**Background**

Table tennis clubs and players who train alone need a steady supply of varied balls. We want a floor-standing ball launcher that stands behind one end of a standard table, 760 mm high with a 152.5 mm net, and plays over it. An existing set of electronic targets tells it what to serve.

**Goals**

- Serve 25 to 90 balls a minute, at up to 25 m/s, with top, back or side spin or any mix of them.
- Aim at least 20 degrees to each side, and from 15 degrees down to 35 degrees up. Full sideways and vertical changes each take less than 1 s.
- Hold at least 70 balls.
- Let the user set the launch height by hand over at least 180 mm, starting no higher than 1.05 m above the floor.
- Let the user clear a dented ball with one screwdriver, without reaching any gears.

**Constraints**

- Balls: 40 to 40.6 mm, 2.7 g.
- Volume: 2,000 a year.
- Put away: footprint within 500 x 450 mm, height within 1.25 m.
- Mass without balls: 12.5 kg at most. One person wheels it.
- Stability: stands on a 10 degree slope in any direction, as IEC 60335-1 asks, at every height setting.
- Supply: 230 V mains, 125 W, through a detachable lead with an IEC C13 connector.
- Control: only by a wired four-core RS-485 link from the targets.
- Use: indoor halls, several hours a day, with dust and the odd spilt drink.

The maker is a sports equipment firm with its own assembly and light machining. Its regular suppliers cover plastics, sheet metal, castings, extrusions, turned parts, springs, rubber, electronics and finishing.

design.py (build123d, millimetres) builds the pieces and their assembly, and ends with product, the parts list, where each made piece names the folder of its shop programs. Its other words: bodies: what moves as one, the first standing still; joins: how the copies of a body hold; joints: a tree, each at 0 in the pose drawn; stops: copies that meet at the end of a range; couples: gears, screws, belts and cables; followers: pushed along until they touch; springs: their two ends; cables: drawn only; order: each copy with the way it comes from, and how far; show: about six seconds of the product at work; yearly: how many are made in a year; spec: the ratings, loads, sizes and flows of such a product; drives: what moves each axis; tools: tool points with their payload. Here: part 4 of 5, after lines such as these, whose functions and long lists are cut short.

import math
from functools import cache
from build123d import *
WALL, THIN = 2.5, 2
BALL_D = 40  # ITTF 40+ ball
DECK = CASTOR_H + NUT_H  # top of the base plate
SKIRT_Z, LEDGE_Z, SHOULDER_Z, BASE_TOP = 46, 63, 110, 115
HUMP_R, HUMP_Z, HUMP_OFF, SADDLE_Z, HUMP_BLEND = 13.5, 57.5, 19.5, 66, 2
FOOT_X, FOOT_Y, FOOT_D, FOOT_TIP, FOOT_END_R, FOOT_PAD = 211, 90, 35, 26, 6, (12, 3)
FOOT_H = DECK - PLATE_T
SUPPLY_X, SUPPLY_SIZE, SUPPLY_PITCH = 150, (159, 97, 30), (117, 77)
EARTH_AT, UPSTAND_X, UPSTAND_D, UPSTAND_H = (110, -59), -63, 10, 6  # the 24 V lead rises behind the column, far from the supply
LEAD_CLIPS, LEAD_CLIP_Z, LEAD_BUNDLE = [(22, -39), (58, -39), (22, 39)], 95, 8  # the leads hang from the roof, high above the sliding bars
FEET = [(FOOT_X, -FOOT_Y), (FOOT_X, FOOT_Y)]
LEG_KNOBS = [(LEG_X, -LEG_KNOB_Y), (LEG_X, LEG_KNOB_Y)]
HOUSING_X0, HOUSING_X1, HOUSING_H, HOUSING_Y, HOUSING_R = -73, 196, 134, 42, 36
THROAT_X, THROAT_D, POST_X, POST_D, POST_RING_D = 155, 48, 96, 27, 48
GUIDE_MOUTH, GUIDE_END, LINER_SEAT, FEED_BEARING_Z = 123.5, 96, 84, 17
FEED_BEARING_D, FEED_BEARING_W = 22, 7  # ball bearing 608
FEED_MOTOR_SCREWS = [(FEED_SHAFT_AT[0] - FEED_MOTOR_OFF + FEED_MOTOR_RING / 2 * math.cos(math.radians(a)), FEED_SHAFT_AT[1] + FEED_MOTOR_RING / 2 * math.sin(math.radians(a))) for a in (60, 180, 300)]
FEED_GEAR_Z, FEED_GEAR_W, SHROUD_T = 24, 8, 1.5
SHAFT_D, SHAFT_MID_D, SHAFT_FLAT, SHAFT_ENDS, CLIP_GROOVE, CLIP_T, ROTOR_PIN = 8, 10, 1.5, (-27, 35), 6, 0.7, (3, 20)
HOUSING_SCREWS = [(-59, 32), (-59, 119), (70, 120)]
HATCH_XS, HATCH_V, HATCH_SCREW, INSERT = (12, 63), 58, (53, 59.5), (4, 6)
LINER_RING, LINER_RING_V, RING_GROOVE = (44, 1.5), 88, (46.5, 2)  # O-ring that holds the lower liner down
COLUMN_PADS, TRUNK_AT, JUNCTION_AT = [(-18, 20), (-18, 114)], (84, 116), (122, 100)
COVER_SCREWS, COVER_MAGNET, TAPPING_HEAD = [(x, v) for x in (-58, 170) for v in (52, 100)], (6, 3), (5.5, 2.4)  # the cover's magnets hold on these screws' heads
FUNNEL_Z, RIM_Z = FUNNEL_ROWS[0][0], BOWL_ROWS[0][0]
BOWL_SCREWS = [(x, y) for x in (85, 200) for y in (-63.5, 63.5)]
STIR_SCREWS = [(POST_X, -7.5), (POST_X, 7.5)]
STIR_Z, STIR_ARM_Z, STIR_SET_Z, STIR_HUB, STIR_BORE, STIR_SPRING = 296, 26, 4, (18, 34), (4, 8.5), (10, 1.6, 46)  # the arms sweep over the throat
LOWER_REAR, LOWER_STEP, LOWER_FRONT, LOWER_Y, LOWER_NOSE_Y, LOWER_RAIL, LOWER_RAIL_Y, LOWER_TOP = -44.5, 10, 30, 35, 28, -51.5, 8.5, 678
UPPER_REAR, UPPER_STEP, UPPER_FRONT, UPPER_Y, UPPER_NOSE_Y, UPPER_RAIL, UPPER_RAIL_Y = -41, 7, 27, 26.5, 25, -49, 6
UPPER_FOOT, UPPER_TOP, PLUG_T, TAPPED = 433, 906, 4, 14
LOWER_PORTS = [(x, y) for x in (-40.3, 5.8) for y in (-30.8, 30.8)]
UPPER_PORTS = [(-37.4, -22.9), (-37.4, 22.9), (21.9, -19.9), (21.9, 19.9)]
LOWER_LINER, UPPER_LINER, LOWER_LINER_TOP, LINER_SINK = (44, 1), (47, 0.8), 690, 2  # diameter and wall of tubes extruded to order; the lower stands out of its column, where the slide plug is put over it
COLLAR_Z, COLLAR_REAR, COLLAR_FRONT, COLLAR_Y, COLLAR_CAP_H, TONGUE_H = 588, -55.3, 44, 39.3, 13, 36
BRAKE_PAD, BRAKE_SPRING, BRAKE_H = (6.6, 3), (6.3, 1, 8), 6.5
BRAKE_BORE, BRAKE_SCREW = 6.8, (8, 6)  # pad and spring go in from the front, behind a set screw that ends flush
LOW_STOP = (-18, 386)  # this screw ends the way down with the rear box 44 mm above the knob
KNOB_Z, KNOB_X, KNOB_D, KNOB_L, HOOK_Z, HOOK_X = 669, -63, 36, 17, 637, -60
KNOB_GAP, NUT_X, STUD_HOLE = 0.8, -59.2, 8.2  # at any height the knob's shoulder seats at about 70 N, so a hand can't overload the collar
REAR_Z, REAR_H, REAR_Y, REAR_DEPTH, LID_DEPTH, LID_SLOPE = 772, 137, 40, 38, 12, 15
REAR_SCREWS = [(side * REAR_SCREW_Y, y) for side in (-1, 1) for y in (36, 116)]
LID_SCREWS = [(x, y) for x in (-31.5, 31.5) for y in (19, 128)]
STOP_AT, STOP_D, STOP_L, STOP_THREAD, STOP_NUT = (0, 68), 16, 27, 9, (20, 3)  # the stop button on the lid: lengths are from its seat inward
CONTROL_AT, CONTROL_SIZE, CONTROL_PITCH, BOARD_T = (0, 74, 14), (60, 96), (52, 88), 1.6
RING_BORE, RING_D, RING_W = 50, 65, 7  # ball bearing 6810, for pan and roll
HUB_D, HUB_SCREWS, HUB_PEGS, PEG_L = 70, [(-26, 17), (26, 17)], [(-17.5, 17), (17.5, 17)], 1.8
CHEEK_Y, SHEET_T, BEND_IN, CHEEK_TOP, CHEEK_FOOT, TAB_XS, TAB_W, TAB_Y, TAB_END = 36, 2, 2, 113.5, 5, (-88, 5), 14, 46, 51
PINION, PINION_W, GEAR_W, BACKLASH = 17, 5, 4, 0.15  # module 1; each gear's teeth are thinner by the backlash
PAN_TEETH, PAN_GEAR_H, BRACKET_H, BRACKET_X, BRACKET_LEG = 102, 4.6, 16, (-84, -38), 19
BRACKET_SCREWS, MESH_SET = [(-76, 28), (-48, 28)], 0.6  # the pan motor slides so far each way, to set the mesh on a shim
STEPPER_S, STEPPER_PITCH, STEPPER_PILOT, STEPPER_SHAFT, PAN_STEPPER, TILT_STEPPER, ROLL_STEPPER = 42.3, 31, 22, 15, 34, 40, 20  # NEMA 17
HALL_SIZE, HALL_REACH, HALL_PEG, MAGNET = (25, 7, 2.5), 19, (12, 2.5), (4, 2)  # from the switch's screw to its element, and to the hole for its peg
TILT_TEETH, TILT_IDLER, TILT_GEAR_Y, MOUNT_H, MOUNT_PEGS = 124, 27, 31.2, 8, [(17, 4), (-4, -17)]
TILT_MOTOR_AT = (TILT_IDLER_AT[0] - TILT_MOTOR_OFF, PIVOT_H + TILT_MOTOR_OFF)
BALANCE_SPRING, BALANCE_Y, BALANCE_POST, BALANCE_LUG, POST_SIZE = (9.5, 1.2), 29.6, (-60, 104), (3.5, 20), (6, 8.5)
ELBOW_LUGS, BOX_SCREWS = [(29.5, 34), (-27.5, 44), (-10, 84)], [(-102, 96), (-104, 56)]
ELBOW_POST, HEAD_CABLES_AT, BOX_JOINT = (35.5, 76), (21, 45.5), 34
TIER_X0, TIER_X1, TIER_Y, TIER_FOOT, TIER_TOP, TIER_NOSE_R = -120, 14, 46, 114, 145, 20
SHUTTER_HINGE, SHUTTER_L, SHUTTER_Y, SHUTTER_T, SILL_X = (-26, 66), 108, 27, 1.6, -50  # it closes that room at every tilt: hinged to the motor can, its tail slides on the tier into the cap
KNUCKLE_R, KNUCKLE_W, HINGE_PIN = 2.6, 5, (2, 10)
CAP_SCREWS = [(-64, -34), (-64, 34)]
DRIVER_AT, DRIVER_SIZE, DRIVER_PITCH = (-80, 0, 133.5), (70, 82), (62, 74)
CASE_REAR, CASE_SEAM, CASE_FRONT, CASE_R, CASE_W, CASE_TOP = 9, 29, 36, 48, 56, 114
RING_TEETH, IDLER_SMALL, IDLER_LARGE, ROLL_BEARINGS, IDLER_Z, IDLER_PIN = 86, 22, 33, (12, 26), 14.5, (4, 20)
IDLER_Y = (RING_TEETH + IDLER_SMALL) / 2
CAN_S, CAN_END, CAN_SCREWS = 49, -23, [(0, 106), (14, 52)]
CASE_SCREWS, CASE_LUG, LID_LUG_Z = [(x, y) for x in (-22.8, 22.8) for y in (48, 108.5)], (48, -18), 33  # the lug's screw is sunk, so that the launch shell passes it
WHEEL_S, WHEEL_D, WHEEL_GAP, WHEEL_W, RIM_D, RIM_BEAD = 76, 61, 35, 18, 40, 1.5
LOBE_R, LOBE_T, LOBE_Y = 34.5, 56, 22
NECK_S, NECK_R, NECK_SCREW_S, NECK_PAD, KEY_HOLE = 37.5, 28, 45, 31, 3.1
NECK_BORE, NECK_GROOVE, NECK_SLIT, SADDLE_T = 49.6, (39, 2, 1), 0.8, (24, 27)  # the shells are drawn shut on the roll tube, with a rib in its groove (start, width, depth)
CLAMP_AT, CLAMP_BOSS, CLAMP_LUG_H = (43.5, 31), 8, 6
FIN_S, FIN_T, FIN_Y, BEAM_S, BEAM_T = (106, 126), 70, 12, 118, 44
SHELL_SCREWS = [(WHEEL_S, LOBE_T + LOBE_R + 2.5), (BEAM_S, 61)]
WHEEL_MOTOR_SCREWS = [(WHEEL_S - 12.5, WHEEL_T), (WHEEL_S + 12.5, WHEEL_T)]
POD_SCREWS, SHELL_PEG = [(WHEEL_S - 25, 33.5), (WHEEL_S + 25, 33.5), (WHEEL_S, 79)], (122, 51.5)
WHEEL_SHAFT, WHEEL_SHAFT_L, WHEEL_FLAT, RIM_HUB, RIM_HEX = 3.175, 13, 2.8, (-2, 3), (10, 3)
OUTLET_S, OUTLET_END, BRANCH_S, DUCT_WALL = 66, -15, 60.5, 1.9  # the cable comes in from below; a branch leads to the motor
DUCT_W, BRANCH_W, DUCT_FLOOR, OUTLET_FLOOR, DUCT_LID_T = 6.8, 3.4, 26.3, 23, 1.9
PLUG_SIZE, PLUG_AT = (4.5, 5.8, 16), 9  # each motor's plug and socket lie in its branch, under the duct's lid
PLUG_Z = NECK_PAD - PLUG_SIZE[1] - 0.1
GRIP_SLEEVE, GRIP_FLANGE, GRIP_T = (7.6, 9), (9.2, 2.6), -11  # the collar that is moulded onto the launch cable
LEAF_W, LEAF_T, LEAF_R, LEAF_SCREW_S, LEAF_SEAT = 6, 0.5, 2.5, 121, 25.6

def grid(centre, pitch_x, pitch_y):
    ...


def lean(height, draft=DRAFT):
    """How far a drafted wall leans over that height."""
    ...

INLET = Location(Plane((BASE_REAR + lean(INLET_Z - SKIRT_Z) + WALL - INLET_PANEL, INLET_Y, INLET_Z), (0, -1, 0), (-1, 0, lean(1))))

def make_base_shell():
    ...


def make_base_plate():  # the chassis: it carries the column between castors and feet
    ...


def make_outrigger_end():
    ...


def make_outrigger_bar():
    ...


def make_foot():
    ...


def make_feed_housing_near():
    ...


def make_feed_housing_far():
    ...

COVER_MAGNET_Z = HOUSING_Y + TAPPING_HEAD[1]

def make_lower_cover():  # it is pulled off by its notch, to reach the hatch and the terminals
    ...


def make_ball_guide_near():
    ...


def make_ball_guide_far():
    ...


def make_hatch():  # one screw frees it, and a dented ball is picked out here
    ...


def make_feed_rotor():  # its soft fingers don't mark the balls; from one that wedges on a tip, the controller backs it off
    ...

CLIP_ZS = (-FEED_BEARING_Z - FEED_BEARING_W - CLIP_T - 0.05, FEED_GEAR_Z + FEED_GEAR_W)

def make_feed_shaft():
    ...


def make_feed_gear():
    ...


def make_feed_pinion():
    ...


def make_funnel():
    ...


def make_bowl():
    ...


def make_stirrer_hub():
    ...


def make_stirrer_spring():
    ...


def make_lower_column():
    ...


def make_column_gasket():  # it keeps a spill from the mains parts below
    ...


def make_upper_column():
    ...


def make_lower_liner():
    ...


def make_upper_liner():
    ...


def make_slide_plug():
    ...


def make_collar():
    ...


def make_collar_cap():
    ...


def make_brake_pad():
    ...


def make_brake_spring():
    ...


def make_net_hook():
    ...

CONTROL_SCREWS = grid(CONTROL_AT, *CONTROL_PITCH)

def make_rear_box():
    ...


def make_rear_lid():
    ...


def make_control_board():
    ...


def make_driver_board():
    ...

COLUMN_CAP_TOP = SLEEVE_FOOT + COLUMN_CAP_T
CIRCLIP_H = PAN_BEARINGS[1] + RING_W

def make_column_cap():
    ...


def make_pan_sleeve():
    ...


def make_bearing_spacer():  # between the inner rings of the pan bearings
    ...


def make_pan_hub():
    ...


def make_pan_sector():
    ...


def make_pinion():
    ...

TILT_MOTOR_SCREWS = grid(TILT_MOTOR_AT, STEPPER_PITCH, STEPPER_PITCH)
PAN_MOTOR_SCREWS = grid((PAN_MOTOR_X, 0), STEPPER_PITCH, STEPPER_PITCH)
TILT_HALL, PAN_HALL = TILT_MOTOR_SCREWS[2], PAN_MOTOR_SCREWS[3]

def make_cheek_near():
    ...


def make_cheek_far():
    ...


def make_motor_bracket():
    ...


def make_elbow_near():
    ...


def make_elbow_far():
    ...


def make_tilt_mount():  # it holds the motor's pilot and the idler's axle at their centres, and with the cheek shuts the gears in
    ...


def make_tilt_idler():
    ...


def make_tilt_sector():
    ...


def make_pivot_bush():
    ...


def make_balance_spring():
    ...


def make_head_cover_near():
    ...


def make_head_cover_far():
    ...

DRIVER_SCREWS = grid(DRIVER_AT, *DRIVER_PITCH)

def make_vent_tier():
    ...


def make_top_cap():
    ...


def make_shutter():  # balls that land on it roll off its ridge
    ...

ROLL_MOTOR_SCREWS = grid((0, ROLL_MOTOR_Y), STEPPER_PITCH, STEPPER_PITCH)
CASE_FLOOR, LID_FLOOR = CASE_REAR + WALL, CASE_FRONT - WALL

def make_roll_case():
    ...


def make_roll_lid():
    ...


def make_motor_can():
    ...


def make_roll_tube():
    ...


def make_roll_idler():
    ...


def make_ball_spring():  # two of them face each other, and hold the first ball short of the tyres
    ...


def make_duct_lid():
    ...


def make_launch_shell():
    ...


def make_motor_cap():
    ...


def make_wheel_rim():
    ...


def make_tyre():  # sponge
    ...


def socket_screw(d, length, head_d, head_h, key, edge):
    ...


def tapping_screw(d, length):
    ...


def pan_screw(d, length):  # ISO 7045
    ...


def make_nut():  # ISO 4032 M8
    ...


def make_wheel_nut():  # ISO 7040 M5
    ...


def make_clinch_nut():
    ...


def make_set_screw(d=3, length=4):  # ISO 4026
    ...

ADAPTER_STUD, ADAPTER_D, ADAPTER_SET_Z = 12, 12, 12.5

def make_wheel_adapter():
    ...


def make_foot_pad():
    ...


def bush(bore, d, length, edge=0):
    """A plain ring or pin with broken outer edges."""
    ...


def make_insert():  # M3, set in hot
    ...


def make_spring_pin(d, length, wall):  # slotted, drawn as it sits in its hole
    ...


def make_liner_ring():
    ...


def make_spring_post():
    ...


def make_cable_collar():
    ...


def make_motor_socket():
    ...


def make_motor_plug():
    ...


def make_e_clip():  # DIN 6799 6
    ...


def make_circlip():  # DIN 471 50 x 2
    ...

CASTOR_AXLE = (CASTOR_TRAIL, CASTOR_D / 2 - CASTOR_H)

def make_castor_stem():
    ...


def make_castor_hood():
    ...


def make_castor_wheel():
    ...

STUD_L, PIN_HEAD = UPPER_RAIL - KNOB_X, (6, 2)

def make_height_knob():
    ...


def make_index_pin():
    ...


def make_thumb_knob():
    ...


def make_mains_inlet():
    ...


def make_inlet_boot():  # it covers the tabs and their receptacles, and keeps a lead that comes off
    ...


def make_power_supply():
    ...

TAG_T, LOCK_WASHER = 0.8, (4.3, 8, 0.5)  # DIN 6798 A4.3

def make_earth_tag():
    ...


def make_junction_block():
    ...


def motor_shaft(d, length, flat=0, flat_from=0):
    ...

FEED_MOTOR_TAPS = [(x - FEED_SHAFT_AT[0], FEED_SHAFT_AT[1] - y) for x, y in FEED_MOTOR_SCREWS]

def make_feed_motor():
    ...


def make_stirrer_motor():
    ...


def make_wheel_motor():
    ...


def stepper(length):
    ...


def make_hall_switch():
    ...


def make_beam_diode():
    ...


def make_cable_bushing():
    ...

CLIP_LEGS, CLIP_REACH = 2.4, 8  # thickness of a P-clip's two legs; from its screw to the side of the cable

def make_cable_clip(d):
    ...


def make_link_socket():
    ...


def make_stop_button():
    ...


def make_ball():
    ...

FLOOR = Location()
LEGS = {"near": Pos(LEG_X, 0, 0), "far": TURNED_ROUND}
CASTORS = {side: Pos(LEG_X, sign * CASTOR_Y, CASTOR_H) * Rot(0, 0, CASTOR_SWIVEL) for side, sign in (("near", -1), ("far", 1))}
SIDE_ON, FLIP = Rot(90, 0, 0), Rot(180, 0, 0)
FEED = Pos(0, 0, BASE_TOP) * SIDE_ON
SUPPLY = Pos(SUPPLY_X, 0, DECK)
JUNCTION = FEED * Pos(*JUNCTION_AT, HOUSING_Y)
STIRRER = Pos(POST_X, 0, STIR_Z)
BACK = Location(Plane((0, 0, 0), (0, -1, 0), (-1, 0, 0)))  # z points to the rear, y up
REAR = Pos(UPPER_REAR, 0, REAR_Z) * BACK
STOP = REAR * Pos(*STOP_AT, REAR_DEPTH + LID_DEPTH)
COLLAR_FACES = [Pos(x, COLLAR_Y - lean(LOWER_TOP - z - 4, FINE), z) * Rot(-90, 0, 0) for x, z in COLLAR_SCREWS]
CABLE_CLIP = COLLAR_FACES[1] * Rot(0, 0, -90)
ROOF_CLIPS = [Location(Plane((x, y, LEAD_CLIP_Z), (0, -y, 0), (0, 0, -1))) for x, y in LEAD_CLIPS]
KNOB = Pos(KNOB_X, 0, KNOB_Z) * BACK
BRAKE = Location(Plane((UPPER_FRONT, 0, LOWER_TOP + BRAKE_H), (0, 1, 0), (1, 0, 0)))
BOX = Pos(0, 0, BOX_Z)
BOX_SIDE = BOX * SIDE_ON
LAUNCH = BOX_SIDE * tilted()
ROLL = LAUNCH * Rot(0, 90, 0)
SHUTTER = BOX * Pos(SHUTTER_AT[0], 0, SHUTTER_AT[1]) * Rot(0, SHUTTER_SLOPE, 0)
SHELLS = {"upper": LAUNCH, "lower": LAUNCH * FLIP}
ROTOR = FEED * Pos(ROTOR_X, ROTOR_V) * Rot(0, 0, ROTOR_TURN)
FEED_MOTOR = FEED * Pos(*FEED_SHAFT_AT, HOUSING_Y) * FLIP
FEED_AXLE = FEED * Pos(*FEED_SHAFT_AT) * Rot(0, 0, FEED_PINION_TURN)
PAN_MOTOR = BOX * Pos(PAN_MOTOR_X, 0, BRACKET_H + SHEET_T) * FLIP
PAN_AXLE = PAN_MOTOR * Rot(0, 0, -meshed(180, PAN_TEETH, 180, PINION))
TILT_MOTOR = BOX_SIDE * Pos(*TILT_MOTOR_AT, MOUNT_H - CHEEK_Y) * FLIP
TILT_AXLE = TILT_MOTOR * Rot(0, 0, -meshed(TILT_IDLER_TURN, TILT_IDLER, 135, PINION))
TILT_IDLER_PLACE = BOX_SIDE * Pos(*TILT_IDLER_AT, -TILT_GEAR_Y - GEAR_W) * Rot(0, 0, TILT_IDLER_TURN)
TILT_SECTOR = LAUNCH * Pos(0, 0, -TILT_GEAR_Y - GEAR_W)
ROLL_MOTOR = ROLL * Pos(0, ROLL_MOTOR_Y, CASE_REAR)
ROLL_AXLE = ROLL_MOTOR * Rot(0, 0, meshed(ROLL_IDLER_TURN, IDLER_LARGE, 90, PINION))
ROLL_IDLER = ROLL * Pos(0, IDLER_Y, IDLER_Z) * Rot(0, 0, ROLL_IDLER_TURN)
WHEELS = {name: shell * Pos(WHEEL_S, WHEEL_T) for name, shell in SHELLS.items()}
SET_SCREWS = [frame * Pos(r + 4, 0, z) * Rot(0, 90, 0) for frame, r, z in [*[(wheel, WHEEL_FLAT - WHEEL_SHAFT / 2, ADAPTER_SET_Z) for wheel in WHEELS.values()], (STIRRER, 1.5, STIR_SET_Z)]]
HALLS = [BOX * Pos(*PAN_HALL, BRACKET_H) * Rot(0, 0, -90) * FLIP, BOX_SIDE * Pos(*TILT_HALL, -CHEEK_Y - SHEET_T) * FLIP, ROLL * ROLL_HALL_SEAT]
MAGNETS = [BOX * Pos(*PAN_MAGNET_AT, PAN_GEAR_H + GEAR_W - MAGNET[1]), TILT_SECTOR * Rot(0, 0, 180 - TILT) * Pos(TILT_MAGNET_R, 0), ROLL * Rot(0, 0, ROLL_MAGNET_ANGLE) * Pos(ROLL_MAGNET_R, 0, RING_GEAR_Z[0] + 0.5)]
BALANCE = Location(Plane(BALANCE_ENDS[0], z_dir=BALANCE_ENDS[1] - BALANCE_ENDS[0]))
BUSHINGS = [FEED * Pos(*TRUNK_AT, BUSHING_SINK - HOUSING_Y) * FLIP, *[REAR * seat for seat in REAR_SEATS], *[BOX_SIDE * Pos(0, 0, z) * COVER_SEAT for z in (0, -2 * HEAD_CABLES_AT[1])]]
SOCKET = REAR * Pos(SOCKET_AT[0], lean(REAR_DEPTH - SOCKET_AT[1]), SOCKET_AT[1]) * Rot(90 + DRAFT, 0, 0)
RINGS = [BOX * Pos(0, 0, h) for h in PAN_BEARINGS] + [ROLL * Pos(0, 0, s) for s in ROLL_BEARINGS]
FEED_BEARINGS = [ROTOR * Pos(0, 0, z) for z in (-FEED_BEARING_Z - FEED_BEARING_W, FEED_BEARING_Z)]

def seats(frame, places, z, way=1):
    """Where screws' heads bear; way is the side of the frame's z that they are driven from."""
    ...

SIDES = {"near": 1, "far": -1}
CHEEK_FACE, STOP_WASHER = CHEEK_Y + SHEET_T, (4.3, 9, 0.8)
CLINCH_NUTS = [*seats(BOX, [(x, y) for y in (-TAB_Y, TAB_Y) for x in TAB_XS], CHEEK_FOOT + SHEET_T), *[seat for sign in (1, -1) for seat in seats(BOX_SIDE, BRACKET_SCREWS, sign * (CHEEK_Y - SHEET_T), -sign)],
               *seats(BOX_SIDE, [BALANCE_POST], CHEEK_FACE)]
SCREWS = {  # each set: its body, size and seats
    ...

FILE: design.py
    "hatch": ("base", "M3x10", seats(FEED, [HATCH_SCREW], 2 * WALL)),
    "housing": ("base", "2.9x13", seats(FEED, HOUSING_SCREWS, -WALL, -1)),
    "housing pads": ("base", "M4x12", seats(FEED, COLUMN_PADS, -HOUSING_Y, -1)),
    "feed motor": ("base", "M3x5", seats(FEED, FEED_MOTOR_SCREWS, HOUSING_Y - WALL, -1)),
    "lower cover": ("base", "2.9x6.5", seats(FEED, COVER_SCREWS, HOUSING_Y)),
    "stirrer motor": ("base", "M2.5x5", seats(FLOOR, STIR_SCREWS, FUNNEL_Z + WALL)),
    "bowl": ("base", "2.9x9.5", seats(FLOOR, BOWL_SCREWS, RIM_Z + THIN)),
    "collar": ("base", "M4x12", [COLLAR_FACES[0] * Pos(0, 0, STOP_WASHER[2]), COLLAR_FACES[1] * Pos(0, 0, CLIP_LEGS)]),
    "low stop": ("base", "M4x8", seats(FLOOR * SIDE_ON, [LOW_STOP], -LOWER_Y, -1)),
    "collar cap": ("base", "cap M4x20", seats(FLOOR, LOWER_PORTS[2:], LOWER_TOP + COLLAR_CAP_H)),
    "hook": ("base", "2.9x9.5", seats(BACK, [(0, HOOK_Z)], SHEET_T - HOOK_X)),
    "slide plug": ("upper column", "M3x12", seats(FLOOR, UPPER_PORTS, UPPER_FOOT - PLUG_T, -1)),
    "rear box": ("upper column", "M3x6", seats(REAR, REAR_SCREWS, WALL)),
    "control board": ("upper column", "2.9x9.5", seats(REAR, CONTROL_SCREWS, CONTROL_AT[2] + BOARD_T)),
    "rear lid": ("upper column", "2.9x13", seats(REAR, LID_SCREWS, REAR_DEPTH + WALL)),
    "column cap": ("upper column", "M3x12", seats(BOX, UPPER_PORTS[2:], COLUMN_CAP_TOP)),
    "pan sector": ("upper column", "M3x16", seats(BOX, UPPER_PORTS[:2], COLUMN_CAP_TOP + 3)),
    **{f"{side} hub": ("head box", "2.9x13", seats(BOX_SIDE, HUB_SCREWS, sign * CHEEK_FACE, sign)) for side, sign in SIDES.items()},
    **{f"{side} bracket": ("head box", "M3x6", seats(BOX_SIDE, BRACKET_SCREWS, sign * CHEEK_FACE, sign)) for side, sign in SIDES.items()},
    **{f"{side} pivot": ("head box", "button M4x8", seats(LAUNCH, [(0, 0)], sign * CHEEK_FACE, sign)) for side, sign in SIDES.items()},
    "pan motor": ("head box", "M3x6", seats(BOX, PAN_MOTOR_SCREWS[:3], BRACKET_H, -1)),
    "pan switch": ("head box", "M3x8", seats(HALLS[0], [(0, 0)], HALL_SIZE[2])),
    "tilt motor": ("head box", "M3x14", seats(BOX_SIDE, [at for at in TILT_MOTOR_SCREWS if at != TILT_HALL], -CHEEK_FACE, -1)),
    "tilt switch": ("head box", "M3x16", seats(HALLS[1], [(0, 0)], HALL_SIZE[2])),
    "elbow": ("head box", "2.9x13", seats(BOX_SIDE, ELBOW_LUGS, CHEEK_FACE)),
    "elbow post": ("head box", "bright 2.9x13", seats(BOX_SIDE, [ELBOW_POST], CHEEK_FACE)),
    "elbow halves": ("head box", "2.9x9.5", seats(BOX_SIDE, ELBOW_LUGS, -WALL, -1)),
    "top cap": ("head box", "2.9x13", seats(BOX, CAP_SCREWS, TIER_TOP - WALL, -1)),
    "driver board": ("head box", "2.9x9.5", seats(BOX, DRIVER_SCREWS, DRIVER_AT[2] - BOARD_T, -1)),
    "cover tabs": ("head box", "bright M3x8", seats(BOX, [(x, y) for x in TAB_XS for y in (-TAB_Y, TAB_Y)], lean(TAB_Y - 2), -1)),
    "covers": ("head box", "2.9x16", seats(BOX_SIDE, BOX_SCREWS, BOX_JOINT - WALL, -1)),
    "roll motor": ("roll case", "M3x6", seats(ROLL, ROLL_MOTOR_SCREWS, CASE_FLOOR)),
    "motor can": ("roll case", "2.9x9.5", seats(ROLL, CAN_SCREWS, CASE_FLOOR)),
    "roll switch": ("roll case", "2.9x9.5", seats(HALLS[2], [(0, 0)], HALL_SIZE[2])),
    "roll lid": ("roll case", "2.9x16", seats(ROLL, CASE_SCREWS, CASE_FRONT)),
    "roll lid lug": ("roll case", "2.9x13", seats(ROLL, [CASE_LUG], LID_LUG_Z)),
    **{f"{name} motor": ("launch head", "M3x5", seats(shell, WHEEL_MOTOR_SCREWS, LOBE_Y - THIN, -1)) for name, shell in SHELLS.items()},
    **{f"{name} motor cap": ("launch head", "2.9x9.5", seats(shell, POD_SCREWS, LOBE_Y - THIN, -1)) for name, shell in SHELLS.items()},
    **{f"{name} shell": ("launch head", "2.9x9.5", seats(shell, [(s, -t) for s, t in SHELL_SCREWS], WALL)) for name, shell in SHELLS.items()},
    **{f"{name} clamp": ("launch head", "M3x12", seats(shell, [(CLAMP_AT[0], -CLAMP_AT[1])], CLAMP_LUG_H)) for name, shell in SHELLS.items()},
    **{f"{name} leaf": ("launch head", "2.9x6.5", seats(shell, [(LEAF_SCREW_S, 0)], LEAF_SEAT - LEAF_T, -1)) for name, shell in SHELLS.items()},
    **{f"{name} neck": ("launch head", "bright M3x10", seats(shell, [(NECK_SCREW_S, 0)], NECK_PAD + DUCT_LID_T)) for name, shell in SHELLS.items()},
}


def screw_seats(size):
    return [seat for _, kind, found in SCREWS.values() if kind == size for seat in found]


HEAP = [  # the balls in the throat and the bowl, from the bottom up; those that the stirrer is pushing round the funnel are left out
    (155, 0, 276.1), (158.6, 23.3, 308.6), (163.7, -21.2, 308.9), (200.4, -26.5, 324.8), (189.6, 40.7, 327.7), (146.5, 56.1, 329.1), (216.2, 10.4, 331.6),
    (169.9, -53.7, 332.3), (176.5, 3.5, 338.6), (104.9, -17.2, 350.1), (100.5, 22.5, 353.9), (78.6, -47, 356.1), (216.6, 41.1, 357.8), (114.3, 70, 358.8),
    (185, 65.8, 358.9), (231.2, -24, 359), (129, -75.8, 360.5), (193.6, -66.7, 362), (185.2, -27.4, 362.7), (78.3, 53.8, 366.9), (144, 44.8, 368.3),
    (150.7, 84.8, 368.3), (245.8, 16.6, 371), (206.8, 5, 372.3), (163.7, -90.2, 375.2), (167.8, 13.5, 376.6), (131.6, -4, 377), (154.7, -49, 377.4),
    (229.1, -58.8, 379), (115.1, -42.5, 379.6), (64.7, -18.3, 380.4), (218.3, 72.6, 382.6), (59.9, 21.5, 382.6), (96.1, -77.6, 383.7), (184.9, 94.5, 387.1),
    (110, 42.4, 389.5), (118.6, 93.7, 390.9), (95.4, 5.1, 391.7), (206.8, -89.4, 392.3), (128.6, -99.2, 393.2), (173.6, 51.4, 394.6), (248.5, 49.1, 394.7),
    (237.4, -13.3, 397.2), (210.6, 36.1, 397.4), (203.3, -34.4, 397.8), (69.4, -52.7, 400.4), (166.5, -18.6, 400.7), (84.7, 74.5, 400.7), (141.6, 23.4, 405.4),
    (178.2, -64.8, 405.9), (153.1, 83.2, 408.8), (133.9, -62, 409.2), (121.6, -20.3, 412.3), (78.9, 37.2, 414.3), (180.1, 16.5, 414.7), (118.6, 66.3, 420.6),
    (83.8, -24.5, 425.1), (150.6, -3.1, 434.2),
]


def make_ball_heap():  # the loose balls are drawn as one load
    with BuildPart() as heap:
        with Locations(*HEAP):
            Sphere(BALL_D / 2)
    return heap.part


if __name__ == "__main__":
    foot, foot_pad, outrigger_end, outrigger_bar, thumb_knob = make_foot(), make_foot_pad(), make_outrigger_end(), make_outrigger_bar(), make_thumb_knob()
    castor_stem, castor_hood, castor_wheel, nut = make_castor_stem(), make_castor_hood(), make_castor_wheel(), make_nut()
    small_inner, small_outer, large_inner, large_outer = bush(SHAFT_D, 12.5, FEED_BEARING_W), bush(12.6, FEED_BEARING_D, FEED_BEARING_W, 0.3), bush(RING_BORE, 56, RING_W), bush(56.1, RING_D, RING_W, 0.3)
    stepper_shaft, pinion, cover_magnet = motor_shaft(5, STEPPER_SHAFT, 4.5, 2.5), make_pinion(), bush(0, *COVER_MAGNET, 0.15)
    launch_shell, motor_cap, wheel_rim, tyre, ball_spring, duct_lid = make_launch_shell(), make_motor_cap(), make_wheel_rim(), make_tyre(), make_ball_spring(), make_duct_lid()
    wheel_motor, wheel_shaft, wheel_adapter, wheel_nut = make_wheel_motor(), motor_shaft(WHEEL_SHAFT, WHEEL_SHAFT_L, WHEEL_FLAT, 6), make_wheel_adapter(), make_wheel_nut()
    e_clip, stirrer_spring, pivot_bush, hall_switch, magnet = make_e_clip(), make_stirrer_spring(), make_pivot_bush(), make_hall_switch(), bush(0, *MAGNET, 0.15)
    bushing, diode, clinch_nut, set_screw = make_cable_bushing(), make_beam_diode(), make_clinch_nut(), make_set_screw()
    tapping = {length: tapping_screw(2.9, length) for length in (6.5, 9.5, 13, 16)}
    m3 = {length: pan_screw(3, length) for length in (5, 6, 8, 10, 12, 14, 16)}
    m4 = {length: pan_screw(4, length) for length in (6, 8, 12, 20)}
    base_screw, m2_5 = {length: tapping_screw(3.5, length) for length in (13, 22)}, pan_screw(2.5, 5)
    lock_washer, lead_clip, insert = bush(*LOCK_WASHER), make_cable_clip(LEAD_BUNDLE), make_insert()
    hinge_pin, motor_socket, motor_plug = make_spring_pin(*HINGE_PIN, 0.2), make_motor_socket(), make_motor_plug()
    cap_screw, button_screw = socket_screw(4, 20, 7, 4, 3, 0.4), socket_screw(4, 8, 7.6, 2.2, 2.5, 1.85)
    assembly = Compound(children=[
        Pos(0, 0, FOOT_H) * make_base_plate(),  # Base plate-1
        FLOOR * make_base_shell(),  # Base shell-1
        *[Pos(x, y) * foot for x, y in FEET],  # Foot
        *[Pos(x, y, FOOT_PAD[1]) * foot_pad for x, y in FEET],  # Foot pad
        *[leg * Pos(0, 0, DECK) * outrigger_bar for leg in LEGS.values()],  # Outrigger bar
        *[leg * outrigger_end for leg in LEGS.values()],  # Outrigger end
        *[Pos(x, y, SADDLE_Z) * thumb_knob for x, y in LEG_KNOBS],  # Thumb knob
        *[castor * castor_stem for castor in CASTORS.values()],  # Castor stem
        *[castor * nut for castor in CASTORS.values()],  # Castor nut
        *[castor * castor_hood for castor in CASTORS.values()],  # Castor hood
        *[castor * Pos(CASTOR_AXLE[0], 0, CASTOR_AXLE[1]) * Rot(turn, 0, 0) * castor_wheel for castor in CASTORS.values() for turn in (90, -90)],  # Castor wheel
        INLET * make_mains_inlet(),  # Mains inlet-1
        INLET * make_inlet_boot(),  # Inlet boot-1
        *[place * lead_clip for place in ROOF_CLIPS],  # Lead clip
        SUPPLY * make_power_supply(),  # Power supply-1
        Pos(*EARTH_AT, DECK) * make_earth_tag(),  # Earth tag-1
        *[place * lock_washer for place in seats(FLOOR, [EARTH_AT], DECK + TAG_T) + seats(FLOOR, LOWER_PORTS, FOOT_H, -1)],  # Lock washer
        FEED * make_feed_housing_near(),  # Feed housing near-1
        FEED * make_feed_housing_far(),  # Feed housing far-1
        FEED * make_lower_cover(),  # Lower cover-1
        *[FEED * Pos(x, v, COVER_MAGNET_Z) * cover_magnet for x, v in COVER_SCREWS],  # Cover magnet
        FEED * make_ball_guide_near(),  # Ball guide near-1
        FEED * make_ball_guide_far(),  # Ball guide far-1
        FEED * make_hatch(),  # Hatch-1
        *[place * insert for place in [FEED * Pos(*HATCH_SCREW), *[shell * Pos(*CLAMP_AT, NECK_SLIT / 2) * FLIP for shell in SHELLS.values()]]],  # Insert
        Pos(0, 0, BASE_TOP + LINER_RING_V) * make_liner_ring(),  # Liner ring-1
        JUNCTION * make_junction_block(),  # Junction block-1
        ROTOR * make_feed_shaft(),  # Feed shaft-1
        ROTOR * Pos(ROTOR_PIN[1] / 2, 0) * Rot(0, 90, 0) * make_spring_pin(*ROTOR_PIN, 0.6),  # Rotor pin-1
        ROTOR * make_feed_rotor(),  # Feed rotor-1
        ROTOR * Pos(0, 0, FEED_GEAR_Z) * make_feed_gear(),  # Feed gear-1
        *[ROTOR * Pos(0, 0, z + 0.025) * e_clip for z in CLIP_ZS],  # E-clip
        *[place * small_inner for place in FEED_BEARINGS],  # Feed bearing inner ring
        *[place * small_outer for place in FEED_BEARINGS],  # Feed bearing outer ring
        FEED_MOTOR * make_feed_motor(),  # Feed motor-1
        FEED_AXLE * Pos(0, 0, HOUSING_Y) * FLIP * motor_shaft(6, 21, 5.5, 9),  # Feed motor shaft-1
        FEED_AXLE * Pos(0, 0, FEED_GEAR_Z) * make_feed_pinion(),  # Feed pinion-1
        FLOOR * make_funnel(),  # Funnel-1
        FLOOR * make_bowl(),  # Bowl-1
        Pos(POST_X, 0, FUNNEL_Z) * make_stirrer_motor(),  # Stirrer motor-1
        STIRRER * Pos(0, 0, FUNNEL_Z - STIR_Z) * motor_shaft(4, STIR_Z - FUNNEL_Z + 7.5, 3.5, STIR_Z - FUNNEL_Z),  # Stirrer motor shaft-1
        STIRRER * make_stirrer_hub(),  # Stirrer hub-1
        *[STIRRER * Pos(0, 0, STIR_ARM_Z) * Rot(0, turn, 0) * Pos(0, 0, 0.5) * stirrer_spring for turn in (90, -90)],  # Stirrer spring
        FLOOR * make_lower_column(),  # Lower column-1
        Pos(0, 0, BASE_TOP) * make_column_gasket(),  # Column gasket-1
        Pos(0, 0, BASE_TOP + LINER_SEAT) * make_lower_liner(),  # Lower liner-1
        FLOOR * make_collar(),  # Collar-1
        Pos(0, 0, LOWER_TOP) * make_collar_cap(),  # Collar cap-1
        BRAKE * make_brake_pad(),  # Brake pad-1
        BRAKE * Pos(0, 0, BRAKE_PAD[1]) * make_brake_spring(),  # Brake spring-1
        BRAKE * Pos(0, 0, COLLAR_FRONT - UPPER_FRONT) * make_set_screw(*BRAKE_SCREW),  # Brake screw-1
        Pos(NUT_X, 0, KNOB_Z) * Rot(0, 90, 0) * nut,  # Clamp nut-1
        KNOB * make_height_knob(),  # Height knob-1
        KNOB * make_index_pin(),  # Index pin-1
        Pos(HOOK_X, 0, HOOK_Z) * BACK * make_net_hook(),  # Net hook-1
        CABLE_CLIP * make_cable_clip(6),  # Cable clip-1
        COLLAR_FACES[0] * bush(*STOP_WASHER),  # Washer-1
        FLOOR * make_upper_column(),  # Upper column-1
        Pos(0, 0, UPPER_FOOT - LINER_SINK) * make_upper_liner(),  # Upper liner-1
        Pos(0, 0, UPPER_FOOT - PLUG_T) * make_slide_plug(),  # Slide plug-1
        REAR * make_rear_box(),  # Rear box-1
        REAR * Pos(0, 0, REAR_DEPTH) * make_rear_lid(),  # Rear lid-1
        REAR * Pos(*CONTROL_AT) * make_control_board(),  # Control board-1
        SOCKET * make_link_socket(),  # Link socket-1
        STOP * make_stop_button(),  # Stop button-1
        STOP * Pos(0, 0, -WALL - STOP_NUT[1]) * bush(STOP_D, *STOP_NUT),  # Stop nut-1
        BOX * make_column_cap(),  # Column cap-1
        BOX * make_pan_sleeve(),  # Pan sleeve-1
        BOX * make_pan_sector(),  # Pan sector-1
        BOX * Pos(0, 0, CIRCLIP_H) * make_circlip(),  # Circlip-1
        *[place * large_inner for place in RINGS],  # Joint bearing inner ring
        *[place * large_outer for place in RINGS],  # Joint bearing outer ring
        RINGS[0] * Pos(0, 0, RING_W) * make_bearing_spacer(),  # Bearing spacer-1
        BOX * make_pan_hub(),  # Pan hub-1
        BOX_SIDE * make_cheek_near(),  # Cheek near-1
        BOX_SIDE * make_cheek_far(),  # Cheek far-1
        BOX * Pos(0, 0, BRACKET_H) * make_motor_bracket(),  # Motor bracket-1
        *[place * clinch_nut for place in CLINCH_NUTS],  # Clinch nut
        BOX_SIDE * make_elbow_near(),  # Elbow near-1
        BOX_SIDE * make_elbow_far(),  # Elbow far-1
        PAN_MOTOR * stepper(PAN_STEPPER),  # Pan stepper-1

        PAN_AXLE * stepper_shaft,  # Pan stepper shaft-1
        TILT_MOTOR * stepper(TILT_STEPPER),  # Tilt stepper-1
        TILT_AXLE * stepper_shaft,  # Tilt stepper shaft-1
        PAN_AXLE * Pos(0, 0, BRACKET_H + SHEET_T - PAN_GEAR_H - GEAR_W - 0.5) * pinion,  # Pinion-1
        TILT_AXLE * Pos(0, 0, TILT_GEAR_Y - CHEEK_Y + MOUNT_H - 0.5) * pinion,  # Pinion-2
        ROLL_AXLE * Pos(0, 0, IDLER_Z - CASE_REAR - 0.5) * pinion,  # Pinion-3
        BOX_SIDE * Pos(*TILT_MOTOR_AT, -CHEEK_Y) * make_tilt_mount(),  # Tilt mount-1
        TILT_IDLER_PLACE * make_tilt_idler(),  # Tilt idler-1
        TILT_SECTOR * make_tilt_sector(),  # Tilt sector-1
        *[shell * Pos(0, 0, CHEEK_Y) * FLIP * pivot_bush for shell in SHELLS.values()],  # Pivot bush
        BOX_SIDE * Pos(*BALANCE_POST, CHEEK_Y) * make_spring_post(),  # Spring post-1
        BALANCE * make_balance_spring(),  # Balance spring-1
        *[place * hall_switch for place in HALLS],  # Hall switch
        *[place * magnet for place in MAGNETS],  # Magnet
        BOX_SIDE * make_head_cover_near(),  # Head cover near-1
        BOX_SIDE * make_head_cover_far(),  # Head cover far-1
        BOX * make_vent_tier(),  # Vent tier-1
        BOX * make_top_cap(),  # Top cap-1
        BOX * Pos(*DRIVER_AT) * FLIP * make_driver_board(),  # Driver board-1
        *[place * bushing for place in BUSHINGS],  # Cable bushing
        ROLL * make_roll_case(),  # Roll case-1
        ROLL * make_roll_lid(),  # Roll lid-1
        ROLL * make_motor_can(),  # Motor can-1
        SHUTTER * make_shutter(),  # Shutter-1
        *[shell * Pos(SHUTTER_HINGE[0], side * SHUTTER_HINGE[1], SHUTTER_Y) * hinge_pin for shell, side in zip(SHELLS.values(), (1, -1))],  # Hinge pin
        ROLL_MOTOR * Rot(0, 0, 90) * stepper(ROLL_STEPPER),  # Roll stepper-1
        ROLL_AXLE * stepper_shaft,  # Roll stepper shaft-1
        ROLL * Pos(0, IDLER_Y, CASE_FLOOR - 0.2) * bush(0, *IDLER_PIN, 0.4),  # Idler pin-1
        ROLL_IDLER * make_roll_idler(),  # Roll idler-1
        ROLL * make_roll_tube(),  # Roll tube-1
        *[shell * ball_spring for shell in SHELLS.values()],  # Ball spring
        *[shell * launch_shell for shell in SHELLS.values()],  # Launch shell
        *[shell * duct_lid for shell in SHELLS.values()],  # Duct lid
        SHELLS["upper"] * Pos(OUTLET_S, GRIP_T) * make_cable_collar(),  # Cable collar-1
        *[shell * motor_cap for shell in SHELLS.values()],  # Motor cap
        *[shell * Pos(BRANCH_S, PLUG_AT, PLUG_Z) * motor_socket for shell in SHELLS.values()],  # Motor socket
        *[shell * Pos(BRANCH_S, PLUG_AT, PLUG_Z) * motor_plug for shell in SHELLS.values()],  # Motor plug
        *[wheel * Pos(0, 0, LOBE_Y) * FLIP * wheel_motor for wheel in WHEELS.values()],  # Wheel motor
        *[wheel * Pos(0, 0, LOBE_Y) * FLIP * wheel_shaft for wheel in WHEELS.values()],  # Wheel motor shaft
        *[wheel * wheel_rim for wheel in WHEELS.values()],  # Wheel rim
        *[wheel * wheel_adapter for wheel in WHEELS.values()],  # Wheel adapter
        *[wheel * Pos(0, 0, RIM_HUB[0]) * FLIP * wheel_nut for wheel in WHEELS.values()],  # Wheel nut
        *[place * set_screw for place in SET_SCREWS],  # Set screw
        *[wheel * tyre for wheel in WHEELS.values()],  # Tyre
        SHELLS["upper"] * Pos(BEAM_S, BEAM_T) * SIDE_ON * diode,  # Beam lamp-1
        SHELLS["lower"] * Pos(BEAM_S, BEAM_T) * SIDE_ON * diode,  # Beam sensor-1
        *[seat * tapping[6.5] for seat in screw_seats("2.9x6.5")],  # Screw 2.9x6.5
        *[seat * tapping[9.5] for seat in screw_seats("2.9x9.5")],  # Screw 2.9x9.5
        *[seat * tapping[13] for seat in screw_seats("2.9x13")],  # Screw 2.9x13
        *[seat * tapping[16] for seat in screw_seats("2.9x16")],  # Screw 2.9x16
        *[seat * base_screw[13] for seat in screw_seats("3.5x13")],  # Screw 3.5x13
        *[seat * base_screw[22] for seat in screw_seats("3.5x22")],  # Screw 3.5x22
        *[seat * m2_5 for seat in screw_seats("M2.5x5")],  # Screw M2.5x5
        *[seat * m3[5] for seat in screw_seats("M3x5")],  # Screw M3x5
        *[seat * m3[6] for seat in screw_seats("M3x6")],  # Screw M3x6
        *[seat * m3[8] for seat in screw_seats("M3x8")],  # Screw M3x8
        *[seat * m3[10] for seat in screw_seats("M3x10")],  # Screw M3x10
        *[seat * m3[12] for seat in screw_seats("M3x12")],  # Screw M3x12
        *[seat * m3[14] for seat in screw_seats("M3x14")],  # Screw M3x14
        *[seat * m3[16] for seat in screw_seats("M3x16")],  # Screw M3x16
        *[seat * m4[6] for seat in screw_seats("M4x6")],  # Screw M4x6
        *[seat * m4[8] for seat in screw_seats("M4x8")],  # Screw M4x8
        *[seat * m4[12] for seat in screw_seats("M4x12")],  # Screw M4x12
        *[seat * m4[20] for seat in screw_seats("M4x20")],  # Screw M4x20
        *[seat * cap_screw for seat in screw_seats("cap M4x20")],  # Screw cap M4x20
        *[seat * button_screw for seat in screw_seats("button M4x8")],  # Screw button M4x8
        *[seat * tapping[13] for seat in screw_seats("bright 2.9x13")],  # Screw bright 2.9x13
        *[seat * m3[8] for seat in screw_seats("bright M3x8")],  # Screw bright M3x8
        *[seat * m3[10] for seat in screw_seats("bright M3x10")],  # Screw bright M3x10
        LAUNCH * Pos(WHEEL_S, 0) * make_ball(),  # Ball-1
        FLOOR * make_ball_heap(),  # Ball heap-1
    ])


# The product

def copies(name, *numbers):
    return [f"{name}-{n}" for n in numbers]


def ones(*names):
    return [f"{name}-1" for name in names]


def screw_copies(wanted):
    size, before = SCREWS[wanted][1], 0
    for name, (_, kind, found) in SCREWS.items():
        if name == wanted:
            return copies(f"Screw {size}", *range(before + 1, before + len(found) + 1))
        before += len(found) * (kind == size)


def spot(frame, x=0, y=0, z=0):
    return [round(v, 3) for v in (frame * Pos(x, y, z)).position]


def heading(frame, x=0, y=0, z=1):
    return [round(v, 5) for v in ((frame * Pos(x, y, z)).position - frame.position).normalized()]


def made(material, finish, *names):
    return {name: {"folder": name.lower().replace(" ", "_"), "material": material, "finish": finish} for name in names}


def bought(name, material, finish, grams, **more):
    return {"bought": name, "material": material, "finish": finish, "grams": grams, **more}


def tapped(places, d, pitch, depth):
    return [{"male": False, "d": d, "pitch": pitch, "from": [x, y, 0], "to": [x, y, depth]} for x, y in places]


def stud(d, pitch, length):
    return [{"male": True, "d": d, "pitch": pitch, "from": [0, 0, 0], "to": [0, 0, length]}]


def put(names, way, travel, **more):
    return {"put": names if isinstance(names, list) else [names], "from": list(way), "travel": travel, **more}


def first(*names):
    return {"put": list(names)}


def drive_in(*sets):
    return [put(screw_copies(name), heading(SCREWS[name][2][0]), float(SCREWS[name][1].split("x")[1]) + 1) for name in sets]


def group(name, way, travel, *steps):
    return [{"group": name, "steps": list(steps)}, put(f"@{name}", way, travel)]


def hinge(name, on, moves, frame, **more):
    return {"name": name, "type": "hinge", "on": on, "moves": moves, "at": spot(frame), "axis": heading(frame), **more}


def gearing(follows, drive, ratio, follower, driver):
    return {"follows": follows, "drive": drive, "ratio": ratio, "between": [follower, driver]}


def cable(d, *runs, finish="black rubber"):
    """A cable through runs of (body, frame, points); a point may carry its direction as three more numbers."""
    points = [(body, Vector(spot(frame, *p[:3])), p[3:] and heading(frame, *p[3:])) for body, frame, *run in runs for p in run]
    through = []
    for k, (body, at, way) in enumerate(points):
        before, after = at - points[max(k - 1, 0)][1], points[min(k + 1, len(points) - 1)][1] - at
        mean = sum((v.normalized() for v in (before, after) if v.length), Vector())
        through.append([body, list(at), way or [round(v, 4) for v in mean.normalized()]])
    return {"d": d, "finish": finish, "through": through}


ABOVE, BELOW, NEAR, FAR, FRONT, BEHIND = (0, 0, 1), (0, 0, -1), (0, -1, 0), (0, 1, 0), (1, 0, 0), (-1, 0, 0)
AHEAD, BACKWARD = heading(ROLL), heading(ROLL, z=-1)
BLACK, GLOSS, WHITE, GREY = "#202126 plastic", "#15151a plastic", "#ececf2 plastic", "#2f3037 plastic"
CASTOR, FEED_GEAR_MOTOR = "hooded twin castor, wheels 35, stem M8, 25 kg", "spur gear motor 37GB, 24 V, 60 rpm, 0.5 N m, D shaft 6"
STIR_GEAR_MOTOR, MOTOR_540 = "gear motor 20 mm, 24 V, 30 rpm, 0.25 N m", "brushed DC motor 540, 24 V, 9000 rpm, 0.028 N m"
STEPPERS = {"Pan": (PAN_STEPPER, 0.26, 1.3, 216), "Tilt": (TILT_STEPPER, 0.42, 1.2, 276), "Roll": (ROLL_STEPPER, 0.14, 1, 136)}  # length, holding torque, current and grams
INDEX_KNOB = "fluted clamping knob 36, steel stud M8 x 14, with a sprung index pin 4, travel 3, 10 N"
STOP_BUTTON = "latching stop button 16 mm, turned to release, one break contact, 24 V 1 A, with ring nut"
MOTOR_PLUG = "keyed wire-to-wire connector, 2 poles, pitch 2, 2 A"
BEARING_6810 = "ball bearing 6810 ZZ, 50 x 65 x 7, 6.1 kN"
STEPPER_TAPS = tapped(grid((0, 0), STEPPER_PITCH, STEPPER_PITCH), 3, 0.5, -4.5)
SCREW_STANDARDS = {"cap": "ISO4762", "button": "ISO7380"}


def stepper_unit(axis, length, torque, amps, grams):
    name = f"stepper motor NEMA 17, 42 x {length}, D shaft 5 x {STEPPER_SHAFT}, {torque} N m, {amps} A"
    return {f"{axis} stepper": bought(name, "steel", "dark grey paint", grams, threads=STEPPER_TAPS), f"{axis} stepper shaft": bought(name, "steel", "steel", 4)}


def standard_screw(size):  # machine screws are bought with a locking patch
    kind, _, thread = size.rpartition(" ")
    standard = SCREW_STANDARDS.get(kind, "ISO7045" if thread[0] == "M" else "TAPPING")
    return {"bought": f"{standard} {thread}", "finish": "zinc steel" if kind in ("button", "bright") else "blackened steel"}


PIECES = {
    **made("ABS V0", BLACK, "Base shell", "Rear box", "Rear lid"),
    **made("ABS", BLACK, "Foot", "Outrigger end", "Feed housing near", "Feed housing far", "Ball guide near", "Ball guide far", "Hatch", "Vent tier", "Shutter"),
    **made("ABS", GLOSS, "Funnel", "Top cap"),
    **made("ABS", WHITE, "Lower cover", "Head cover near", "Head cover far"),
    **made("ABS", GREY, "Motor can", "Launch shell", "Duct lid", "Motor cap"),
    **made("PBT-GF30", GREY, "Roll case", "Roll lid"),  # seats and large gears keep their size in warmth and damp
    **made("PBT-GF30", BLACK, "Pan hub", "Bearing spacer", "Pan sector", "Tilt sector", "Tilt mount", "Roll tube"),
    **made("PC", "clear", "Bowl"),
    **made("PA6-GF30", BLACK, "Collar", "Column cap", "Elbow near", "Elbow far", "Wheel rim", "Feed pinion"),
    **made("PA6", BLACK, "Collar cap"),
    **made("acetal (POM)", "white plastic", "Feed gear", "Tilt idler", "Roll idler", "Slide plug"),
    **made("TPU", "dark grey rubber", "Feed rotor", "Brake pad"),
    **made("foam", "dark grey rubber", "Tyre"),
    **made("PVC", "grey plastic", "Lower liner", "Upper liner"),
    **made("aluminium 6063-T6", "black anodised", "Lower column", "Upper column"),
    **made("aluminium 6061-T6", "aluminium", "Pan sleeve"),
    **made("aluminium 6061-T6", "black anodised", "Stirrer hub"),
    **made("aluminium 5052-H32", "black anodised", "Cheek near", "Cheek far", "Motor bracket"),
    **made("mild steel S235", "zinc steel", "Base plate", "Outrigger bar"),
    **made("spring steel", "steel", "Brake spring", "Balance spring"),
    **made("steel DC01", "black paint", "Net hook"),
    **made("free-cutting steel 11SMnPb30", "steel", "Feed shaft"),
    **made("sintered steel", "steel", "Pinion"),
    **made("brass C360", "brass", "Pivot bush"),
    **made("stainless steel 304", "stainless steel", "Stirrer spring"),
    **made("stainless spring steel 301", "stainless steel", "Ball spring"),
    **made("FR4", "green plastic", "Control board", "Driver board"),
    "Castor stem": bought(CASTOR, "zinc steel", "zinc steel", 14.7, threads=stud(8, 1.25, 15)),
    "Castor hood": bought(CASTOR, "pa6", BLACK, 14),
    "Castor wheel": bought(CASTOR, "pa6", BLACK, 7),
    "Castor nut": {"bought": "ISO4032 M8", "finish": "blackened steel"},
    "Clamp nut": {"bought": "ISO4032 M8"},
    "Wheel nut": {"bought": "ISO7040 M5"},
    "Clinch nut": {"bought": "CLINCH M3"},
    "Set screw": {"bought": "ISO4026 M3x4"},
    "Brake screw": {"bought": "ISO4026 M8x6", "finish": "blackened steel"},
    "Washer": {"bought": "ISO7089 M4", "finish": "blackened steel"},
    "Foot pad": {"bought": "FOOT 12x3", "finish": "black rubber"},
    "Wheel adapter": bought("set-screw adapter for a 3.175 mm motor shaft, hexagon 10, stud M5", "aluminium", "aluminium", 4.5,
                            threads=[{"male": True, "d": 5, "pitch": 0.8, "from": [0, 0, RIM_HUB[1]], "to": [0, 0, RIM_HUB[1] - ADAPTER_STUD]},
                                     {"male": False, "d": 3, "pitch": 0.5, "from": [ADAPTER_D / 2, 0, ADAPTER_SET_Z], "to": [WHEEL_SHAFT / 2, 0, ADAPTER_SET_Z]}]),
    "Thumb knob": bought("fluted thumb knob 18, steel stud M6 x 20", "steel", BLACK, 8, threads=stud(6, 1, -20)),
    "Height knob": bought(INDEX_KNOB, "steel", BLACK, 25, threads=stud(8, 1.25, -STUD_L)),
    "Index pin": bought(INDEX_KNOB, "steel", "steel", 2),
    "Mains inlet": bought("IEC appliance inlet C14 with two-pole switch and 2 A fuse, 250 V, snap-in, 2 mm", "pa6", BLACK, 28),
    "Inlet boot": bought("insulating boot for a switched C14 inlet, flame-retardant, 250 V", "rubber", "black rubber", 14),
    "Column gasket": bought("gasket punched to drawing from self-adhesive EPDM rubber, 2 mm", "rubber", "black rubber", 4, flexible=True),
    "Lead clip": bought("nylon P-clip 8 mm, 10 wide, M4", "pa6", BLACK, 0.8, flexible=True),
    "Power supply": bought("enclosed power supply 24 V 150 W, 6.5 A, 159 x 97 x 30", "aluminium", "aluminium", 480, threads=tapped(grid((0, 0), *SUPPLY_PITCH), 3, 0.5, 3)),
    "Earth tag": bought("insulated ring terminal M4, 1.5 mm2", "copper", "tin", 1),
    "Lock washer": bought("toothed lock washer DIN 6798 A4.3", "spring steel", "zinc steel", 0.15),
    "Junction block": bought("lever terminal block, 6 ways, 10 A, self-adhesive", "pa6", "grey plastic", 7),
    "Link socket": bought("panel socket, 4 poles, keyed, snap-in, for the RS-485 link", "pa6", BLACK, 4),
    "Stop button": bought(STOP_BUTTON, "pa6", "red plastic", 16, threads=stud(STOP_D, 1, -STOP_THREAD)),
    "Stop nut": bought(STOP_BUTTON, "pa6", BLACK, 1, threads=tapped([(0, 0)], STOP_D, 1, STOP_NUT[1])),
    "Cable clip": bought("nylon P-clip 6 mm, 10 wide, M4", "pa6", BLACK, 0.65, flexible=True),
    "Cable bushing": bought("strain relief bushing, hole 11.1 x 10, round cord 6", "pa6", BLACK, 1.2),
    "Feed motor": bought(FEED_GEAR_MOTOR, "steel", "zinc steel", 158, threads=tapped(FEED_MOTOR_TAPS, 3, 0.5, -3)),
    "Feed motor shaft": bought(FEED_GEAR_MOTOR, "steel", "steel", 7),
    "Stirrer motor": bought(STIR_GEAR_MOTOR, "steel", "zinc steel", 44, threads=tapped([(x - POST_X, y) for x, y in STIR_SCREWS], 2.5, 0.45, -3.5)),
    "Stirrer motor shaft": bought(STIR_GEAR_MOTOR, "steel", "steel", 2.4),
    **{name: entry for axis, sizes in STEPPERS.items() for name, entry in stepper_unit(axis, *sizes).items()},
    "Wheel motor": bought(MOTOR_540, "steel", "zinc steel", 158, threads=tapped([(s - WHEEL_S, 0) for s, _ in WHEEL_MOTOR_SCREWS], 3, 0.5, -3.5)),
    "Wheel motor shaft": bought(MOTOR_540, "steel", "steel", 1),
    "Feed bearing inner ring": {"bought": "BEARING 608"},
    "Feed bearing outer ring": {"bought": "BEARING 608"},
    "Joint bearing inner ring": bought(BEARING_6810, "bearing steel", "ground steel", 21),
    "Joint bearing outer ring": bought(BEARING_6810, "bearing steel", "ground steel", 30),
    "Circlip": bought("shaft circlip DIN 471 50 x 2, groove 47 x 2.15", "spring steel", "blackened spring steel", 9.8, flexible=True),
    "E-clip": {"bought": "DIN6799 6"},
    "Rotor pin": bought("slotted spring pin ISO 8752 3 x 20, heavy duty, 6.32 kN", "spring steel", "oiled spring steel", 0.662, flexible=True),
    "Spring post": bought("grooved anchor post for an extension spring, 6 x 8.5, stud M3 x 5", "steel", "zinc steel", 1.8, threads=stud(3, 0.5, 5)),
    "Cable collar": bought("flanged strain relief collar, moulded onto a 6 mm cable", "PVC", BLACK, 0.3),
    "Motor socket": bought(MOTOR_PLUG, "pa6", "white plastic", 0.3),
    "Motor plug": bought(MOTOR_PLUG, "pa6", "white plastic", 0.25),
    "Hinge pin": bought("slotted spring pin ISO 13337 2 x 10, light duty", "spring steel", "oiled spring steel", 0.1, flexible=True),
    "Insert": {"bought": "INSERT M3x6"},
    "Liner ring": {"bought": "ORING 44x1.5", "finish": "black rubber"},
    "Cover magnet": {"bought": "MAGNET 6x3"},
    "Idler pin": {"bought": "ISO2338 4x20"},
    "Magnet": {"bought": "MAGNET 4x2"},
    "Hall switch": bought("Hall switch 5 V, 4 mT, flat, with a brass eyelet and a locating peg, 25 x 7 x 2.5", "pa6", BLACK, 1),
    "Beam lamp": bought("infrared LED 3 mm, 940 nm, 1.4 V, 0.03 W", "epoxy", "clear", 0.1),
    "Beam sensor": bought("phototransistor 3 mm, 940 nm, 5 V", "epoxy", BLACK, 0.1),
    "Ball": bought("table tennis ball 40+", "ABS", "white plastic", 2.7, prop=True),  # the queue that fills the riser behind it is not drawn
    "Ball heap": bought(f"{len(HEAP)} table tennis balls 40+", "ABS", "white plastic", round(2.7 * len(HEAP)), prop=True),
    **{f"Screw {size}": standard_screw(size) for _, size, _ in SCREWS.values()},
}
PIECES["Ball spring"]["flexible"] = PIECES["Stirrer spring"]["flexible"] = True

BODIES = {
    "base": ones("Base plate"),
    **{f"{side} outrigger": [f"{name}-{n}" for name in ("Outrigger bar", "Outrigger end", "Castor stem", "Castor nut")] for n, side in enumerate(SIDES, 1)},
    **{f"{side} castor": copies("Castor hood", n) for n, side in enumerate(SIDES, 1)},
    **{f"castor wheel {n}": copies("Castor wheel", n) for n in range(1, 5)},
    "feed rotor": ones("Feed shaft", "Rotor pin", "Feed rotor", "Feed gear") + copies("E-clip", 1, 2) + copies("Feed bearing inner ring", 1, 2),
    "feed pinion": ones("Feed motor shaft", "Feed pinion"),
    "stirrer": ones("Stirrer motor shaft", "Stirrer hub") + ["Set screw-3"] + copies("Stirrer spring", 1, 2),
    "height knob": ones("Height knob"),
    "index pin": ones("Index pin"),
    **{f"{side} knob": copies("Thumb knob", n) for n, side in enumerate(SIDES, 1)},
    "upper column": ones("Upper column", "Upper liner", "Slide plug", "Rear box", "Rear lid", "Control board", "Link socket", "Stop button", "Stop nut", "Column cap", "Pan sleeve", "Bearing spacer", "Pan sector", "Circlip", "Magnet")
    + copies("Joint bearing inner ring", 1, 2) + copies("Cable bushing", 2, 3),
    "head box": ones("Pan hub", "Cheek near", "Cheek far", "Motor bracket", "Elbow near", "Elbow far", "Head cover near", "Head cover far", "Vent tier", "Top cap", "Driver board", "Pan stepper", "Tilt stepper")
    + [f"{name}-{n}" for name in ("Joint bearing outer ring", "Pivot bush", "Hall switch") for n in (1, 2)] + copies("Cable bushing", 4, 5)
    + ones("Tilt mount", "Spring post", "Balance spring") + copies("Clinch nut", *range(1, 10)),
    "pan pinion": ones("Pan stepper shaft", "Pinion"),
    "tilt pinion": ["Tilt stepper shaft-1", "Pinion-2"],
    "tilt idler": ones("Tilt idler"),
    "roll case": ones("Roll case", "Roll lid", "Motor can", "Roll stepper", "Idler pin", "Tilt sector") + ["Magnet-2", "Hall switch-3"] + copies("Joint bearing outer ring", 3, 4) + copies("Hinge pin", 1, 2),
    "shutter": ones("Shutter"),
    "roll pinion": ["Roll stepper shaft-1", "Pinion-3"],
    "roll idler": ones("Roll idler"),
    "launch head": ones("Roll tube", "Cable collar", "Beam lamp", "Beam sensor") + ["Magnet-3"] + copies("Joint bearing inner ring", 3, 4) + copies("Insert", 2, 3)
    + [f"{name}-{n}" for name in ("Launch shell", "Ball spring", "Duct lid", "Motor cap", "Wheel motor", "Motor socket", "Motor plug") for n in (1, 2)],
    **{f"{name} wheel": [f"{piece}-{n}" for piece in ("Wheel motor shaft", "Wheel adapter", "Wheel rim", "Tyre", "Wheel nut", "Set screw")] for n, name in enumerate(SHELLS, 1)},
    "shot": ones("Ball"),
}
for screw_set, (body, _, _) in SCREWS.items():
    BODIES[body] += screw_copies(screw_set)

JOINS = [
    ["Column gasket-1", "Base shell-1", "glue"], ["Column gasket-1", "Lower column-1", "press"],
    ["Mains inlet-1", "Base shell-1", "snap"], ["Inlet boot-1", "Mains inlet-1", "press"], ["Link socket-1", "Rear box-1", "snap"], ["Junction block-1", "Feed housing near-1", "glue"],
    *[[f"Cable bushing-{n}", wall, "snap"] for n, wall in enumerate(ones("Feed housing far", "Rear box", "Rear box", "Head cover near", "Head cover far"), 1)],
    ["Rotor pin-1", "Feed shaft-1", "press"], ["Feed rotor-1", "Feed shaft-1", "press"], ["Feed gear-1", "Feed shaft-1", "press"], ["Feed pinion-1", "Feed motor shaft-1", "press"],
    ["Feed bearing outer ring-1", "Ball guide far-1", "press"], ["Feed bearing outer ring-2", "Ball guide near-1", "press"],
    ["Lower liner-1", "Liner ring-1", "press"], ["Insert-1", "Ball guide far-1", "press"],
    *[[f"Cover magnet-{n}", to, join] for n, head in enumerate(screw_copies("lower cover"), 1) for to, join in (("Lower cover-1", "glue"), (head, "magnet"))],
    *[[f"Foot pad-{n}", f"Foot-{n}", "glue"] for n in (1, 2)], *[[name, "Stirrer hub-1", "glue"] for name in copies("Stirrer spring", 1, 2)],
    *[[f"Joint bearing outer ring-{n}", seat, "press"] for n, seat in enumerate(ones("Pan hub", "Pan hub", "Roll case", "Roll lid"), 1)],
    ["Pivot bush-1", "Cheek near-1", "press"], ["Pivot bush-2", "Cheek far-1", "press"],
    *[[f"Pinion-{n}", shaft, "glue"] for n, shaft in enumerate(["Pan stepper shaft-1", "Tilt stepper shaft-1", "Roll stepper shaft-1"], 1)],  # retaining compound; the flat carries the torque
    *[[f"Clinch nut-{n}", sheet, "press"] for n, sheet in enumerate(ones(*["Cheek near"] * 2, *["Cheek far"] * 2, *["Motor bracket"] * 4, "Cheek near"), 1)],  # the sheet flows into the nut's undercut
    *[[f"Magnet-{n}", seat, "glue"] for n, seat in enumerate(ones("Pan sector", "Tilt sector", "Roll tube"), 1)],
    ["Tilt sector-1", "Roll case-1", "glue"], *[[pin, "Motor can-1", "press"] for pin in copies("Hinge pin", 1, 2)],
    *[[f"Insert-{n + 1}", f"Launch shell-{n}", "press"] for n in (1, 2)],
    ["Beam lamp-1", "Launch shell-1", "glue"], ["Beam sensor-1", "Launch shell-1", "glue"],
    *[[f"Tyre-{n}", f"Wheel rim-{n}", "overmould"] for n in (1, 2)],
    ["Ball heap-1", "Funnel-1", "rests"], ["Ball heap-1", "Bowl-1", "rests"],
]

PAN_RANGE, SHOT_FLIGHT, KNOB_FREE = 22, 400, 2 * 360
